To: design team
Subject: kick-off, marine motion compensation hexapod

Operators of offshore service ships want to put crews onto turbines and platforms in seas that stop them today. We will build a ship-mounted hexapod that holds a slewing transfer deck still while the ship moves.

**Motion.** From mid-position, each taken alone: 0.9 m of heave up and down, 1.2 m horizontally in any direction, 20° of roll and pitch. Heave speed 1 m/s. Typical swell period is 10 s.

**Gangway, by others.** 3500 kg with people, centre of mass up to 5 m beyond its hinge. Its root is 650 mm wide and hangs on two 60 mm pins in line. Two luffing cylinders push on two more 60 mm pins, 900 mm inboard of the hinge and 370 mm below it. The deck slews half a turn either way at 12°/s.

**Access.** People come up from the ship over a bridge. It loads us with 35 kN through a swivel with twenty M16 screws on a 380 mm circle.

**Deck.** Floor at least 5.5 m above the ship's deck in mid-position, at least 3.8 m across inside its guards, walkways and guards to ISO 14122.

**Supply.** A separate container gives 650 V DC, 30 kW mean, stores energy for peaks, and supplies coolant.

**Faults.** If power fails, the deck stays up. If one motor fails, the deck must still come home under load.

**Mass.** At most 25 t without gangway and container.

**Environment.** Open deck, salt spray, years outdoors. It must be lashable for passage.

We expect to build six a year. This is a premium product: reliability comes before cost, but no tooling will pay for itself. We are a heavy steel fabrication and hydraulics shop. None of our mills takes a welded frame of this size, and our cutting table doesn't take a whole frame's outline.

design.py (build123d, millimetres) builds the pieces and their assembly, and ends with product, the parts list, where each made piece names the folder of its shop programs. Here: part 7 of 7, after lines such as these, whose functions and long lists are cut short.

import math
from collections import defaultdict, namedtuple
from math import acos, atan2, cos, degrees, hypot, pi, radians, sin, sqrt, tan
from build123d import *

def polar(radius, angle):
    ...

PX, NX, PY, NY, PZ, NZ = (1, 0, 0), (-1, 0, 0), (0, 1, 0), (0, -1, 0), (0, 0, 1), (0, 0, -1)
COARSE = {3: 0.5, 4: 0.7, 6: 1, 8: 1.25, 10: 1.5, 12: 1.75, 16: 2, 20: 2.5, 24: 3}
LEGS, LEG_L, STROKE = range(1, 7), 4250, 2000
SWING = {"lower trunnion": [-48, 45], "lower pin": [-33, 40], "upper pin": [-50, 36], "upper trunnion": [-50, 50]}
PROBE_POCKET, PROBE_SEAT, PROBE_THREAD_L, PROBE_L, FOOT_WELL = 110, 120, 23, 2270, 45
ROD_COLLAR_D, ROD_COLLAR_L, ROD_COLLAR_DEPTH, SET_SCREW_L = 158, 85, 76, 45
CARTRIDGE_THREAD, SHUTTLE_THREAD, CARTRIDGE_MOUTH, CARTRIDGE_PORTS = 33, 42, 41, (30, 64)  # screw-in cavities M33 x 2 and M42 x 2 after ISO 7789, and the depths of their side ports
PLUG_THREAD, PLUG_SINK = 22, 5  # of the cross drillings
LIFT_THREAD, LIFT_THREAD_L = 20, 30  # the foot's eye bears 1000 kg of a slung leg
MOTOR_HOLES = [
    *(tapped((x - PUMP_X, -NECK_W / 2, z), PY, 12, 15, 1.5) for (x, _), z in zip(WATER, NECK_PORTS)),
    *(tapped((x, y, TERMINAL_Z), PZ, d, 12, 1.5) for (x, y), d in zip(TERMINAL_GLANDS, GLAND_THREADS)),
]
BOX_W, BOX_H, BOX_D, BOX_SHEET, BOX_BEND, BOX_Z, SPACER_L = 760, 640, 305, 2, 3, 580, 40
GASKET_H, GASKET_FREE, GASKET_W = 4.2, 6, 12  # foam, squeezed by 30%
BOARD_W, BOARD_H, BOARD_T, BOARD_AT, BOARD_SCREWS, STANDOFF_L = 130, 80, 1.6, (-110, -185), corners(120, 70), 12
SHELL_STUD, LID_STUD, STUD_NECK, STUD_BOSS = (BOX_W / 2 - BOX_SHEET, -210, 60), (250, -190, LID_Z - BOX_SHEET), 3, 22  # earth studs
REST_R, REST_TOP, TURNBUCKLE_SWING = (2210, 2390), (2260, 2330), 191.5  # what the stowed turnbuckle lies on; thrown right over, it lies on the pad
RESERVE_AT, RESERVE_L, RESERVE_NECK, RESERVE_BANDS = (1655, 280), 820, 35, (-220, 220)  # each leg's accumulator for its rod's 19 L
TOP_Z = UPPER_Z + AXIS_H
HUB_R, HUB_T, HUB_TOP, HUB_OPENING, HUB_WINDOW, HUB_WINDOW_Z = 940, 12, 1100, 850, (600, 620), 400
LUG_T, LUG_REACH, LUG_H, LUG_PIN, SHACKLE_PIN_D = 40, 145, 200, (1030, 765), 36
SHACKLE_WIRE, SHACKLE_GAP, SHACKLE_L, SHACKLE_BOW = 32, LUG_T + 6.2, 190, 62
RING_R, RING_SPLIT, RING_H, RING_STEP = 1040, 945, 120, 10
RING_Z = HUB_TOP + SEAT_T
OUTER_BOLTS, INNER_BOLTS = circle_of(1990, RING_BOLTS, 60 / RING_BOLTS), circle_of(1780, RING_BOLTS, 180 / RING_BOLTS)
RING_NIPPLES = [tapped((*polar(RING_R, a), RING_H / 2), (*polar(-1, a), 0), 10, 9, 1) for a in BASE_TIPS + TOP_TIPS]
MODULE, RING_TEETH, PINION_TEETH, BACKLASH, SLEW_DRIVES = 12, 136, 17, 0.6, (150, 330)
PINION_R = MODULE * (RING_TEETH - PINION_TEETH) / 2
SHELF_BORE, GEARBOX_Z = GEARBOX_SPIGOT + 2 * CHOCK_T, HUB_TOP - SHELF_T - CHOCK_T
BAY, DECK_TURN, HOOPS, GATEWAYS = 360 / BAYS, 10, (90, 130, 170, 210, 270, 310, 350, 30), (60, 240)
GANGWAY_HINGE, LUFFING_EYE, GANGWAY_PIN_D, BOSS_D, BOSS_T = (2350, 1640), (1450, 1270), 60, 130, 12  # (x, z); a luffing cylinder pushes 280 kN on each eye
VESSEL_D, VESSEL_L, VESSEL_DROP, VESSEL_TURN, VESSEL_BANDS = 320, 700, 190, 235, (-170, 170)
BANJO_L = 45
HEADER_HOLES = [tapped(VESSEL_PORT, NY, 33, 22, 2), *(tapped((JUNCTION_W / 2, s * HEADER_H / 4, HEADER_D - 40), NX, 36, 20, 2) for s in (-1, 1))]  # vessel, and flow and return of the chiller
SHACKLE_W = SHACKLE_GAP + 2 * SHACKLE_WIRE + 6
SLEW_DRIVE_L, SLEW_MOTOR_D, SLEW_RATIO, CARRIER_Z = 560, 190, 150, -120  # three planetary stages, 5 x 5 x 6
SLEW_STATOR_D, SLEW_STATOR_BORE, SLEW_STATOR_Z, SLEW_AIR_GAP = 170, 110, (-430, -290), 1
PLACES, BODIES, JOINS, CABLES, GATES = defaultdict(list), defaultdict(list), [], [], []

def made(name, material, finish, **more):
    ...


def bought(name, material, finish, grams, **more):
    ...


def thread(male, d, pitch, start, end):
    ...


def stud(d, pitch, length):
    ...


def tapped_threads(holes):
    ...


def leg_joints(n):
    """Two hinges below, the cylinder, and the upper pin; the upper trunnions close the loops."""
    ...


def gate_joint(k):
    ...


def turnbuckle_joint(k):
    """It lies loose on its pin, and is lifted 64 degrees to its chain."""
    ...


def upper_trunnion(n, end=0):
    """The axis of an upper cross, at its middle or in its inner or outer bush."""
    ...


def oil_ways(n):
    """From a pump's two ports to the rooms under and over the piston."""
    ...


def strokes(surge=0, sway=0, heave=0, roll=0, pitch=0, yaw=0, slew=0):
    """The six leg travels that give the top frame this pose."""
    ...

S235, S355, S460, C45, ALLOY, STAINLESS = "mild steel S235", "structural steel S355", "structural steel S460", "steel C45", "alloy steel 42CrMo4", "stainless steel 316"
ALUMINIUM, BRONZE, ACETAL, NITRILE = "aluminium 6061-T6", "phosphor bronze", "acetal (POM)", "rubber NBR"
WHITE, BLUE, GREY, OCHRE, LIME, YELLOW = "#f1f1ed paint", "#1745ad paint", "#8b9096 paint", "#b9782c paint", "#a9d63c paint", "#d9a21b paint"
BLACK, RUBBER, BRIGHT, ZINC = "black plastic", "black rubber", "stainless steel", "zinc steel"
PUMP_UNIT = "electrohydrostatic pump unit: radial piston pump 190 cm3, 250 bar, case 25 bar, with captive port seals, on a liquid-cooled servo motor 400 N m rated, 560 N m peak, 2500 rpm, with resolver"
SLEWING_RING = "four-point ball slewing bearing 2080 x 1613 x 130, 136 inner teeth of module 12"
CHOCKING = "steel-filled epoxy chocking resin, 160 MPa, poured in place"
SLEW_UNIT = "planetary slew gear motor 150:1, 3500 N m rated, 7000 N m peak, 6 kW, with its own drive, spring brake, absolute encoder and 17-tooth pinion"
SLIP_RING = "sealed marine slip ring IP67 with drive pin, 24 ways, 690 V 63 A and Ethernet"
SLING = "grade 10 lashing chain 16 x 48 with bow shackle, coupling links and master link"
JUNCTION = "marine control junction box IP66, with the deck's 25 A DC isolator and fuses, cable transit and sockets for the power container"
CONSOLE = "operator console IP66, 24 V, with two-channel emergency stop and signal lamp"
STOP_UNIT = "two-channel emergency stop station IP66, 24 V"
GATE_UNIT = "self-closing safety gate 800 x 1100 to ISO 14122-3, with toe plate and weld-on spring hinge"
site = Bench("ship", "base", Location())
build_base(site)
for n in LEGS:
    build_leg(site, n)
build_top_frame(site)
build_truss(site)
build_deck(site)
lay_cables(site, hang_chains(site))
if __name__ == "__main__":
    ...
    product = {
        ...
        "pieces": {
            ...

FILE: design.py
            **made("Rail hoop", S355, WHITE),
            **made("Short rail hoop", S355, WHITE),
            **made("Rail foot", S355, WHITE),
            **made("Wide rail foot", S355, WHITE),
            **made("Rail post", S355, WHITE),
            **made("Stanchion", S355, WHITE),
            **made("Knee rail", S355, WHITE),
            **made("Short knee rail", S355, WHITE),
            **made("Vessel rail", S355, WHITE),
            **made("Console plinth", S355, WHITE),
            **made("Low chord", S355, WHITE),
            **made("High chord", S355, WHITE),
            **made("Chord flange", S355, OCHRE),
            **made("Gusset flange", S355, OCHRE),
            **made("Web gusset", S355, WHITE),
            **made("Hub gusset", S355, WHITE),
            **made("Short crown gusset", S355, WHITE),
            **made("Long crown gusset", S355, WHITE),
            **made("Root rib", S355, WHITE),
            **made("Chord stub", S355, WHITE),
            **made("Rung", S355, WHITE),
            **made("Diagonal", S355, WHITE),
            **made("Long strut", S355, WHITE),
            **made("Raking strut", S355, WHITE),
            **made("Short strut", S355, WHITE),
            **made("Swivel plate", S355, WHITE),
            **made("Hanger plate", S355, WHITE),
            **made("Swivel seat", S355, WHITE),
            **made("Swivel mesh", S235, WHITE),
            **made("Tail rib", S355, WHITE),
            **made("Web rib", S355, WHITE),
            **made("Nose rib", S355, WHITE),
            **made("Inner bearer", S355, WHITE),
            **made("Outer bearer", S355, WHITE),
            **made("Apron", S355, WHITE),
            **made("Landing tray", S235, WHITE),
            **made("Left landing hoop", S355, WHITE),
            **made("Right landing hoop", S355, WHITE),
            **made("Front knee rail", S355, WHITE),
            **made("End knee rail", S355, WHITE),
            **made("Left rear rail", S355, WHITE),
            **made("Right rear rail", S355, WHITE),
            **made("Left knee rail", S355, WHITE),
            **made("Right knee rail", S355, WHITE),
            **made("Front toe plate", S235, WHITE),
            **made("End toe plate", S235, WHITE),
            **made("Left toe plate", S235, WHITE),
            **made("Right toe plate", S235, WHITE),
            **made("Landing guard", S355, WHITE),
            **made("Guard bar", S355, WHITE),
            **made("Guard pad", S355, WHITE),
            "Screw M3x6": {"bought": "ISO4762 M3x6", "finish": ZINC},
            "Screw M6x12": {"bought": "ISO4762 M6x12", "finish": ZINC},
            "Screw M6x40": {"bought": "ISO4762 M6x40", "finish": ZINC},
            "Screw M10x70": {"bought": "ISO4762 M10x70", "finish": BLUE},
            "Screw M10x140": {"bought": "ISO4762 M10x140", "finish": BLUE},
            "Screw M12x45": {"bought": "ISO4762 M12x45", "finish": OCHRE},
            "Screw M12x50": {"bought": "ISO4762 M12x50", "finish": ZINC},
            "Screw M12x60": {"bought": "ISO4762 M12x60", "finish": BLUE},
            "Screw M12x70": {"bought": "ISO4762 M12x70", "finish": ZINC},
            "Screw M12x90": {"bought": "ISO4762 M12x90", "finish": BLUE},
            "Screw M16x50": {"bought": "ISO4762 M16x50", "finish": ZINC},
            "Screw M16x60": {"bought": "ISO4762 M16x60", "finish": ZINC},
            "Screw M20x110": {"bought": "ISO4762 M20x110", "finish": ZINC},
            "Bolt M10x12": {"bought": "ISO4017 M10x12"},
            "Bolt M10x25": {"bought": "ISO4017 M10x25"},
            "Bolt M10x90": {"bought": "ISO4017 M10x90"},
            "Bolt M12x25": {"bought": "ISO4017 M12x25"},
            "Bolt M12x55": {"bought": "ISO4017 M12x55", "finish": OCHRE},
            "Bolt M20x80": {"bought": "ISO4017 M20x80", "finish": WHITE},
            "Bolt M20x120": {"bought": "ISO4017 M20x120"},
            "Bolt M24x40": {"bought": "ISO4017 M24x40", "finish": WHITE},
            "Ring bolt": {"bought": "ISO4017 M24x80", "finish": "black paint"},
            "Bolt M24x190": {"bought": "ISO4017 M24x190", "finish": ZINC},
            "Ring nut": {"bought": "ISO4032 M24", "finish": ZINC},
            "Head cap": bought("protective cap for hexagon head M24", "HDPE", BLACK, 26),
            "Nut cap": bought("tall protective cap for nut M24", "HDPE", BLACK, 50),
            "Lock nut M6": {"bought": "ISO7040 M6"},
            "Lock nut M8": {"bought": "ISO7040 M8"},
            "Dowel": {"bought": "ISO2338 20x40"},
            "Set screw M12x45": bought("hexagon socket set screw M12 x 45 with brass pad", "steel", ZINC, 30, threads=[stud(12, COARSE[12], SET_SCREW_L)]),
            "Gimbal seal": {"bought": "ORING 90x5"},
            "Eye seal": {"bought": "ORING 80x3"},
            "Port ring": {"bought": "ORING 38x3"},
            "Spigot ring": {"bought": "ORING 135x3"},
            "Gland ring": {"bought": "ORING 131x3"},
            "Piston ring": {"bought": "ORING 109x3"},
            "Stud ring": {"bought": "ORING 86x3"},
            "Back-up ring": bought("scarf-cut back-up ring 135.4 x 140 x 1.5, PTFE", "PTFE", "white plastic", 3.2, flexible=True),
            "Rod seal": bought("hydraulic rod seal 110 x 125 x 10, nitrile with PTFE lip and built-in back-up ring, 400 bar, 1 m/s", NITRILE, RUBBER, 27),
            "Wiper": bought("rod wiper 110 x 120 x 6, nitrile", NITRILE, RUBBER, 12),
            "Piston seal": bought("double-acting piston seal 140 x 125 x 12, nitrile with PTFE face and built-in back-up rings, 400 bar, 1 m/s", NITRILE, RUBBER, 47),
            "Wear band": bought("split piston guide strip 15 x 1.5, filled PTFE", "PTFE", "brown plastic", 23, flexible=True),
            "Position magnet": bought("ring magnet 33 x 13.5 for a magnetostrictive probe, on its non-magnetic spacer", "ferrite", BLACK, 19),
            "Circlip": bought("bore circlip DIN 472 35 x 1.5, groove 37 x 1.6", "spring steel", "blackened spring steel", 3.282),
            "Grease nipple": bought("grease nipple M10x1, DIN 71412 A, straight", ZINC, ZINC, 6.1, threads=[stud(10, 1, 5.5)]),
            "Earth stud": bought("stainless weld-on earthing boss 22 x 3 with stud M8", STAINLESS, BRIGHT, 14, threads=[thread(True, 8, 1.25, (0, 0, STUD_NECK), (0, 0, 16))]),
            "Box vent": bought("membrane vent IP68, M8, with captive seal", STAINLESS, "dark grey paint", 30, threads=[stud(8, 1.25, 16)]),
            "Stroke probe": bought("triple-redundant absolute magnetostrictive position sensor, 2200 mm, two SSI of 0.005 mm and one 4 to 20 mA, M18 x 1.5, 24 V 6 W", STAINLESS, BRIGHT, 1500, threads=[thread(True, 18, 1.5, (0, 0, 0), (0, 0, PROBE_THREAD_L - 1))]),
            "Eye bolt": bought("swivelling eye bolt M20, 2300 kg in any direction", ALLOY, YELLOW, 400, threads=[stud(LIFT_THREAD, 2.5, LIFT_THREAD_L)]),
            "Tube coupling": bought("socket-weld flange ISO 6162-2 DN 32, 420 bar, for pipe 42.4, taped", S355, OCHRE, 1900),
            "Pipe union": bought("cutting-ring stud coupling for 12 mm tube, M12 x 1.5", STAINLESS, BRIGHT, 70, threads=[stud(12, 1.5, 12)]),
            "Drain elbow": bought("long adjustable cutting-ring elbow for 12 mm tube, M12 x 1.5, taped", STAINLESS, OCHRE, 300, threads=[thread(True, 12, 1.5, (0, 0, 0), (-12, 0, 0))]),
            "Coolant elbow": bought("cutting-ring banjo body for 12 mm tube, with captive seals, taped", STAINLESS, OCHRE, 170),
            "Banjo screw": bought("hollow banjo screw M12 x 1.5, taped", STAINLESS, OCHRE, 50, threads=[thread(True, 12, 1.5, (0, 0, 3 - BANJO_L), (0, 0, -BANJO_L - 12))]),
            "Leg accumulator": bought("bladder accumulator 2.5 L, low pressure, M33 x 2", "steel", BLUE, 11000, threads=[stud(33, 2, 18)]),
            "Base accumulator": bought("low-pressure bladder accumulator 50 L, 25 bar, with burst disc, M36 x 2", "steel", WHITE, 38000, threads=[thread(False, 36, 2, (RESERVE_L / 2 + RESERVE_NECK, 0, 0), (RESERVE_L / 2 + RESERVE_NECK - 20, 0, 0))]),
            "Oil hose stud": bought("swivel hose end DN32, M36 x 2, taped", "steel", OCHRE, 650, threads=[stud(36, 2, 16)]),
            "Oil hose elbow": bought("adjustable hose elbow DN32, M36 x 2", "steel", ZINC, 750, threads=[stud(36, 2, 16)]),
            "Fill coupling": bought("self-sealing fill coupling with cap, M36 x 2", STAINLESS, BRIGHT, 280, threads=[stud(36, 2, 16)]),
            "Gallery plug": bought("screw plug DIN908 M36 x 2 with captive seal", "steel", "dark grey paint", 170, threads=[stud(36, 2, 16)]),
            "Cross plug": bought("screw plug DIN908 M22 x 1.5 with captive seal", "steel", "dark grey paint", 48, threads=[stud(PLUG_THREAD, 1.5, 12)]),
            "Pressure sensor": bought("pressure sensor 400 bar, 4 to 20 mA, 24 V, with M36 x 2 adapter", STAINLESS, BRIGHT, 330, threads=[stud(36, 2, 16)]),
            "Hose tail": bought("adjustable coolant hose elbow DN16, M36 x 2", STAINLESS, BRIGHT, 280, threads=[stud(36, 2, 16)]),
            "Seat valve": bought("normally closed cartridge seat valve ISO 7368 size 25, with O-rings, back-up rings, cover and seated pilot solenoid valve 24 V 20 W, throttled to shut in 0.3 s", "steel", ZINC, 2800),
            "Make-up valve": bought("cartridge check valve ISO 7368 size 25, opens at 0.5 bar, 400 L/min, with O-rings, back-up rings and cover", "steel", ZINC, 2000),
            "Shuttle cartridge": bought("inverse shuttle valve cartridge, three ports, 350 L/min, M42 x 2, with O-rings and back-up rings", "steel", ZINC, 900, threads=[stud(SHUTTLE_THREAD, 2, 16)]),
            "Relief cartridge": bought("seated relief valve cartridge with make-up check, adjustable to 250 bar whatever the back pressure, set and sealed at 135 bar on the cap end and 210 bar on the rod end, M33 x 2, with O-rings and back-up rings", "steel", ZINC, 480, threads=[stud(CARTRIDGE_THREAD, 2, 16)]),
            "Lowering valve": bought("seated emergency lowering cartridge with lockable knob, 15 L/min, 350 bar, M33 x 2, with O-rings and back-up rings", "steel", ZINC, 560, threads=[stud(CARTRIDGE_THREAD, 2, 16)]),
            "Pump": bought(PUMP_UNIT, "cast iron", WHITE, 38000),
            "Motor case": bought(PUMP_UNIT, "aluminium", WHITE, 42000, threads=tapped_threads(MOTOR_HOLES)),
            "Motor stator": bought(PUMP_UNIT, "electrical steel", "copper", 56000),
            "Motor rotor": bought(PUMP_UNIT, "steel", "steel", 52000),
            "Resolver": bought(PUMP_UNIT, "steel", BLACK, 600),
            "Motor bearing": bought(PUMP_UNIT, "bearing steel 100Cr6", "chrome", 780),
            "Power gland": bought("screened cable gland M40 x 1.5, IP68, taped", "brass", OCHRE, 240, threads=[stud(40, 1.5, 10)]),
            "Signal gland": bought("screened cable gland M20 x 1.5 for 6 to 12 mm, IP68, taped", "brass", OCHRE, 55, threads=[stud(20, 1.5, 10)]),
            "Lower cable entry": bought("split cable entry frame with gasket and grommets for eleven cables, IP66", "PA6-GF30", BLACK, 600),
            "Upper cable entry": bought("split cable entry frame with gasket and grommets for six cables, IP66", "PA6-GF30", BLACK, 600),
            "Lid gasket": bought("closed-cell EPDM foam gasket 12 x 6, vulcanised to a frame", "foam", RUBBER, 34),
            "Lid lock": bought("square-key lid screw M8 with shoulder and captive face seal, IP66", STAINLESS, "chrome", 75, threads=[thread(True, 8, 1.25, (0, 0, -GASKET_H - BOX_SHEET), (0, 0, -18))]),
            "Servo drive": bought("liquid-cooled servo drive, 650 V DC bus, 170 A rated, 250 A peak, with DC fuses, resolver and SSI inputs, safe torque off, safely limited position and brake contact", "aluminium", "dark grey paint", 12000),
            "Converter": bought("fused DC converter, 650 V to 24 V 10 A, with capacitor buffer for 2 s at 4 A", "aluminium", "aluminium", 1100),
            "Safety relay": bought("two-channel safety relay with delayed contacts, 24 V 6 A", "PA6", "yellow plastic", 400),
            "Terminal strip": bought("DC distribution block 1000 V 500 A, with earth and signal terminals", "PA6", "grey plastic", 1500),
            "Standoff": bought("male-female hexagon standoff M3 x 12 + 6", "brass", "brass", 2.5, threads=[stud(3, 0.5, 6), thread(False, 3, 0.5, (0, 0, STANDOFF_L), (0, 0, STANDOFF_L - 7))]),
            "Junction box": bought(JUNCTION, STAINLESS, WHITE, 16000),
            "Isolator handle": bought(JUNCTION, "PA6", BLACK, 200),
            "Coolant header": bought("coolant distribution block, main flow and return M36 x 2 to six ports each", "aluminium", GREY, 13000, threads=tapped_threads(HEADER_HOLES)),
            "Chiller coupling": bought("self-sealing coolant coupling DN25, M36 x 2, taped", STAINLESS, OCHRE, 650, threads=[stud(36, 2, 16)]),
            "Expansion vessel": bought("coolant expansion vessel 4 L, M33 x 2", "steel", WHITE, 13000, threads=[stud(33, 2, 18)]),
            "Motion sensor": bought("motion reference unit, three fibre-optic gyros and three accelerometers, 24 V 15 W", "aluminium", GREY, 4500),
            "Conduit holder": bought("flanged grip for corrugated conduit 100", "PA6", BLACK, 550),
            "Turnbuckle": bought("eye and jaw turnbuckle 1 1/2 x 24, 9.7 t", "steel", ZINC, 22000),
            "Shackle": bought(SLING, "steel", ZINC, 4500, threads=[thread(False, SHACKLE_PIN_D, 4, (0, -SHACKLE_GAP / 2, 0), (0, -SHACKLE_W / 2, 0))]),
            "Coupling link": bought(SLING, "steel", LIME, 850),
            "Chain": bought(SLING, "steel", "#1565b8 paint", 7200),
            "Master link": bought(SLING, "steel", LIME, 3400),
            "Shackle pin": bought("shackle screw pin M36", "steel", "#1c6b45 paint", 1700, threads=[thread(True, SHACKLE_PIN_D, 4, (0, 0, -(SHACKLE_W + SHACKLE_GAP) / 2 + 10), (0, 0, -SHACKLE_W - 20))]),
            "Slewing ring outer": bought(SLEWING_RING, ALLOY, WHITE, 530000, threads=tapped_threads(RING_NIPPLES)),
            "Slewing ring inner": bought(SLEWING_RING, ALLOY, "steel", 640000, threads=[thread(False, 24, 3, (x, y, RING_H + RING_STEP), (x, y, RING_H + RING_STEP - 50)) for x, y in INNER_BOLTS]),
            "Seat chock": bought(f"{CHOCKING}, 2.9 L", "resin", WHITE, 7200),
            "Pedestal chock": bought(f"{CHOCKING}, 3 L", "resin", "grey plastic", 7400),
            "Drive chock": bought(f"{CHOCKING}, 0.3 L", "resin", "grey plastic", 750),
            "Slew drive": bought(SLEW_UNIT, "cast iron", WHITE, 80000),
            "Slew stator": bought(SLEW_UNIT, "electrical steel", "copper", 13000),
            "Slew rotor": bought(SLEW_UNIT, "steel", "steel", 12000),
            "Slew pinion": bought(SLEW_UNIT, "case-hardening steel 16MnCr5", "steel", 38000),
            "Slip ring case": bought(SLIP_RING, "aluminium", GREY, 12000),
            "Slip ring rotor": bought(SLIP_RING, "brass", "brass", 8000),
            "Deck accumulator": bought("bladder accumulator 35 L for the gangway", "steel", BLUE, 70000),
            "Band clamp": bought("accumulator band clamp 320 with M12 foot", S235, BLACK, 1700, threads=[thread(False, 12, 1.75, (0, 0, VESSEL_DROP), (0, 0, VESSEL_DROP - 18))]),
            "Console": bought(CONSOLE, STAINLESS, WHITE, 70000),
            "Stop button": bought(CONSOLE, "PA6", "red plastic", 120),
            "Stop station": bought(STOP_UNIT, "PA6-GF30", "yellow plastic", 400),
            "Station button": bought(STOP_UNIT, "PA6", "red plastic", 120),
            "Power inlet": bought("inlet box IP67 with four keyed, locking single-pole sockets, 1000 V 500 A, and glands on its back", STAINLESS, GREY, 6000),
            "Gate hinge": bought(GATE_UNIT, S235, WHITE, 4000),
            "Gate": bought(GATE_UNIT, "aluminium", WHITE, 9000),
            "Gate lock": bought("two-channel guard locking switch IP67, 500 N, 24 V 6 W", "PA6-GF30", BLACK, 450),
        },
        "bodies": BODIES,
        "joins": JOINS,
        # The legs work within 880 mm either way, where the drives trip, short of the cushions: heave 1.14 m down and 1.03 m up, surge 1.4 m, roll and pitch 23 degrees, yaw 32 degrees.
        # The gimbals stay clear at every mix of strokes, up to the steel stops at 1000 mm.
        # Beyond 2 m of sway toward a tip its two leg boxes would meet; the controller bars those poses, which single ranges can't say
        # A gimbal or a rod's spin has no drive and no stop: it only follows the strokes
        # With the gangway fitted, the controller keeps it out of the sector over the landing.
        "joints": [
            *(joint for n in LEGS for joint in leg_joints(n)),
            {"name": "upper trunnion 1", "type": "hinge", "on": "upper cross 1", "moves": "top frame", **upper_trunnion(1), "range": SWING["upper trunnion"]},
            {"name": "slew", "type": "hinge", "on": "top frame", "moves": "deck", "at": [0, 0, TOP_Z + RING_Z + RING_H / 2], "axis": PZ, "range": [-180, 180]},
            *({"name": f"pinion {k + 1}", "type": "hinge", "on": "top frame", "moves": f"pinion {k + 1}", "at": [*polar(PINION_R, a), TOP_Z + HUB_TOP], "axis": PZ} for k, a in enumerate(SLEW_DRIVES)),
            *({"name": f"slew rotor {k + 1}", "type": "hinge", "on": "top frame", "moves": f"slew rotor {k + 1}", "at": [*polar(PINION_R, a), TOP_Z + GEARBOX_Z + SLEW_STATOR_Z[1]], "axis": PZ} for k, a in enumerate(SLEW_DRIVES)),
            *(joint(k) for joint in (gate_joint, turnbuckle_joint) for k in (1, 2, 3)),
        ],
        # An upper cross lies in two bushes, and each is listed.
        "loops": [{"between": [f"upper cross {n}", "top frame"], **upper_trunnion(n, end)} for n in LEGS[1:] for end in (-1, 1)],
        "couples": [
            *({"follows": f"pinion {k}", "drive": "slew", "ratio": RING_TEETH / PINION_TEETH, "between": [f"Slew pinion-{k}", "Slewing ring inner-1"]} for k in (1, 2)),
            *({"follows": f"slew rotor {k}", "drive": f"pinion {k}", "ratio": SLEW_RATIO, "between": [f"Slew rotor-{k}", f"Slew pinion-{k}"], "unit": True} for k in (1, 2)),
        ],
        "stops": [
            *({"joint": f"leg {n}.slide", "at": s * STROKE / 2, "between": [f"Piston-{n}", f"{end}-{n}"]} for n in LEGS for s, end in ((-1, "Cylinder foot"), (1, "Cylinder head"))),
            *({"joint": f"gate {k}", "at": angle, "between": [f"Gate-{k}", stop]} for k in (1, 2, 3) for angle, stop in ((0, f"Gate stop-{2 * k}"), (90, f"Gate hinge-{k}"))),
            *({"joint": f"turnbuckle {k}", "at": angle, "between": [f"Turnbuckle-{k}", f"{stop}-{k}"]} for k in (1, 2, 3) for angle, stop in ((0, "Turnbuckle rest"), (TURNBUCKLE_SWING, "Base pad"))),
        ],
        # Legs: 2 x 190 cm3 a turn on 154 cm2 give 1 m/s at 2430 rpm; 393 N m a motor give 200 kN. Pushing, the drives hold the cap end to 132 bar by its pressure sensor, or 203 kN, just under the relief's 135 bar.
        # These are the push before losses and the rod end's back pressure, which takes up to 2.2 MPa x 59 cm2 = 13 kN; on the rod side's 59 cm2 a leg pulls 77 kN, or 108 kN with 556 N m a motor, and holds 124 kN locked. Its brake is the four seat valves
        # Weight and payload, with the gangway's centre 5 m out, ask from 126 kN of push to 61 kN of pull, and 82 kN at most of a leg that is 700 mm out or more.
        # Fully out a leg buckles at an estimated 730 kN, still to be confirmed; it would then bear the relief's force at any stroke.
        # Oil: each pump lies between the cap-end and the rod-end gallery, with a seat valve under either port. Its shuttle joins the unloaded port
        #   to the low-pressure gallery, where the accumulators give and take the rod's 19 L at 11 to 22 bar. The seat valves take their pilot oil
        #   from the cylinder's side, so that the load holds them shut, and drain to the return gallery. A relief on each side guards the locked cylinder.
        #   Two make-up valves feed the cap end straight from the low-pressure gallery, 570 L/min at 1 m/s, also when a leg is pulled out.
        #   A hand valve between the same galleries lowers a leg that has no power.
        # Slew: 150:1 and 136:17 make 1200:1, so 12 degrees a second are 2400 rpm; at 90% a motor's 26 N m, 52 at its peak, give its pinion 3500 and 7000 N m.
        "drives": [
            *({"joint": f"leg {n}.slide", "by": [f"Barrel-{n}", f"Piston-{n}"], "rated": 200000, "peak": 203000, "speed": 1000, "brake": True} for n in LEGS),
            {"joint": "slew", "by": ["Slew stator-1", "Slew rotor-1"], "rated": 56000, "peak": 112000, "speed": 12, "brake": True},
        ],
        "tools": [{"on": "Gangway cheek-1", "at": [*polar(GANGWAY_HINGE[0], DECK_TURN + GATEWAYS[0]), TOP_Z + GANGWAY_HINGE[1]], "payload_kg": 3500}],
        "carries": [{"on": ["Swivel seat-1"], "newtons": 35000}, {"on": ["Gangway cheek-1", "Gangway cheek-2"], "newtons": 35000}],
        # Rails. 650 V DC from the power container, which isolates and fuses each feeder: 400 A to each leg (2 x 185 mm2) by its inlet under a tip of the base;
        #   a leg draws 375 A at its rated 200 kW, and 382 A at its peak. 25 A to the deck, by the junction box's isolator and fuses.
        #   Two 24 V 10 A channels in each leg, one to a pump, each with its own buffered converter, relay and fuse; both feed board and probe through diodes.
        #   If one fails, its pump's valves shut and the other pump carries on at half speed. 5 V and 3.3 V from the board's regulators.
        #   24 V 4 A from the container, in the control cables, for stop circuit, gate locks, motion sensors and console.
        # Earth: a bar at each tip, 95 mm2 to each leg box; box, lid, stand, stools, hub and deck each have a stud and a wire of their own.
        # Each leg: distribution block to two servo drives (50 mm2 cores, 125 C); each drive to its motor (4 x 50 mm2, 170 A, 250 A peak), its resolver and thermistor,
        #   and one SSI channel of the stroke probe; leg board to four seat valves (0.85 A each, a pump's two behind a 5 A fuse and its drive's brake contact; shut without current, they lock the leg),
        #   two pressure sensors and the probe's third channel, which settles a vote between the other two; RS485 to drives and container, with a TVS array at either plug.
        # Deck: one hybrid cable in the hanging conduit to the slip ring; from its case to both slew drives (motor, brake, encoder) and the landing's gate lock,
        #   from its rotor to the console and the deck's two gate locks. A gate is unlocked only with the slew braked and a floor behind it; an open gate bars the slew.
        # Stop: the console's button and three stations on the base open two channels through the junction box to each safety relay and both slew drives;
        #   the drives brake, then the relays' delayed contacts take the torque off the drives and the supply off the valves. The buffers carry this through a loss of supply.
        # Coolant from the container's chiller goes through two couplings and the header to each manifold, and from there through both motors and both drives.
        "cables": CABLES,
        "order": site.steps,
        "show": [
            {"move": strokes(heave=800, roll=4, slew=40), "seconds": 1.4},
            {"move": strokes(surge=500, heave=200, pitch=10, yaw=8, slew=95), "seconds": 1.1},
            {"move": strokes(heave=-900, roll=-4, slew=10), "seconds": 1.6},
            {"move": strokes(surge=-350, sway=350, heave=-150, pitch=-9, yaw=-8, slew=-90), "seconds": 1.2},
            {"move": strokes(), "seconds": 1},
            {"move": {"gate 1": 85, "gate 3": 85}, "seconds": 0.6},
            {"move": {"gate 1": 0, "gate 3": 0}, "seconds": 0.6},
        ],
        "stands": False,
        "mounted": [f"Stool sole-{k}" for k in (1, 2, 3)],  # welded to the ship's deck
        "spec": {
            "grams": 19_000_000,
            "volts": 650,
            "watts": 30_000,  # the mean; the container's supercapacitors give the peaks
            "loads": [{"in": "Barrel-1", "bar": 250}],
            "flows": oil_ways(1),  # the same in all six legs
        },
    }
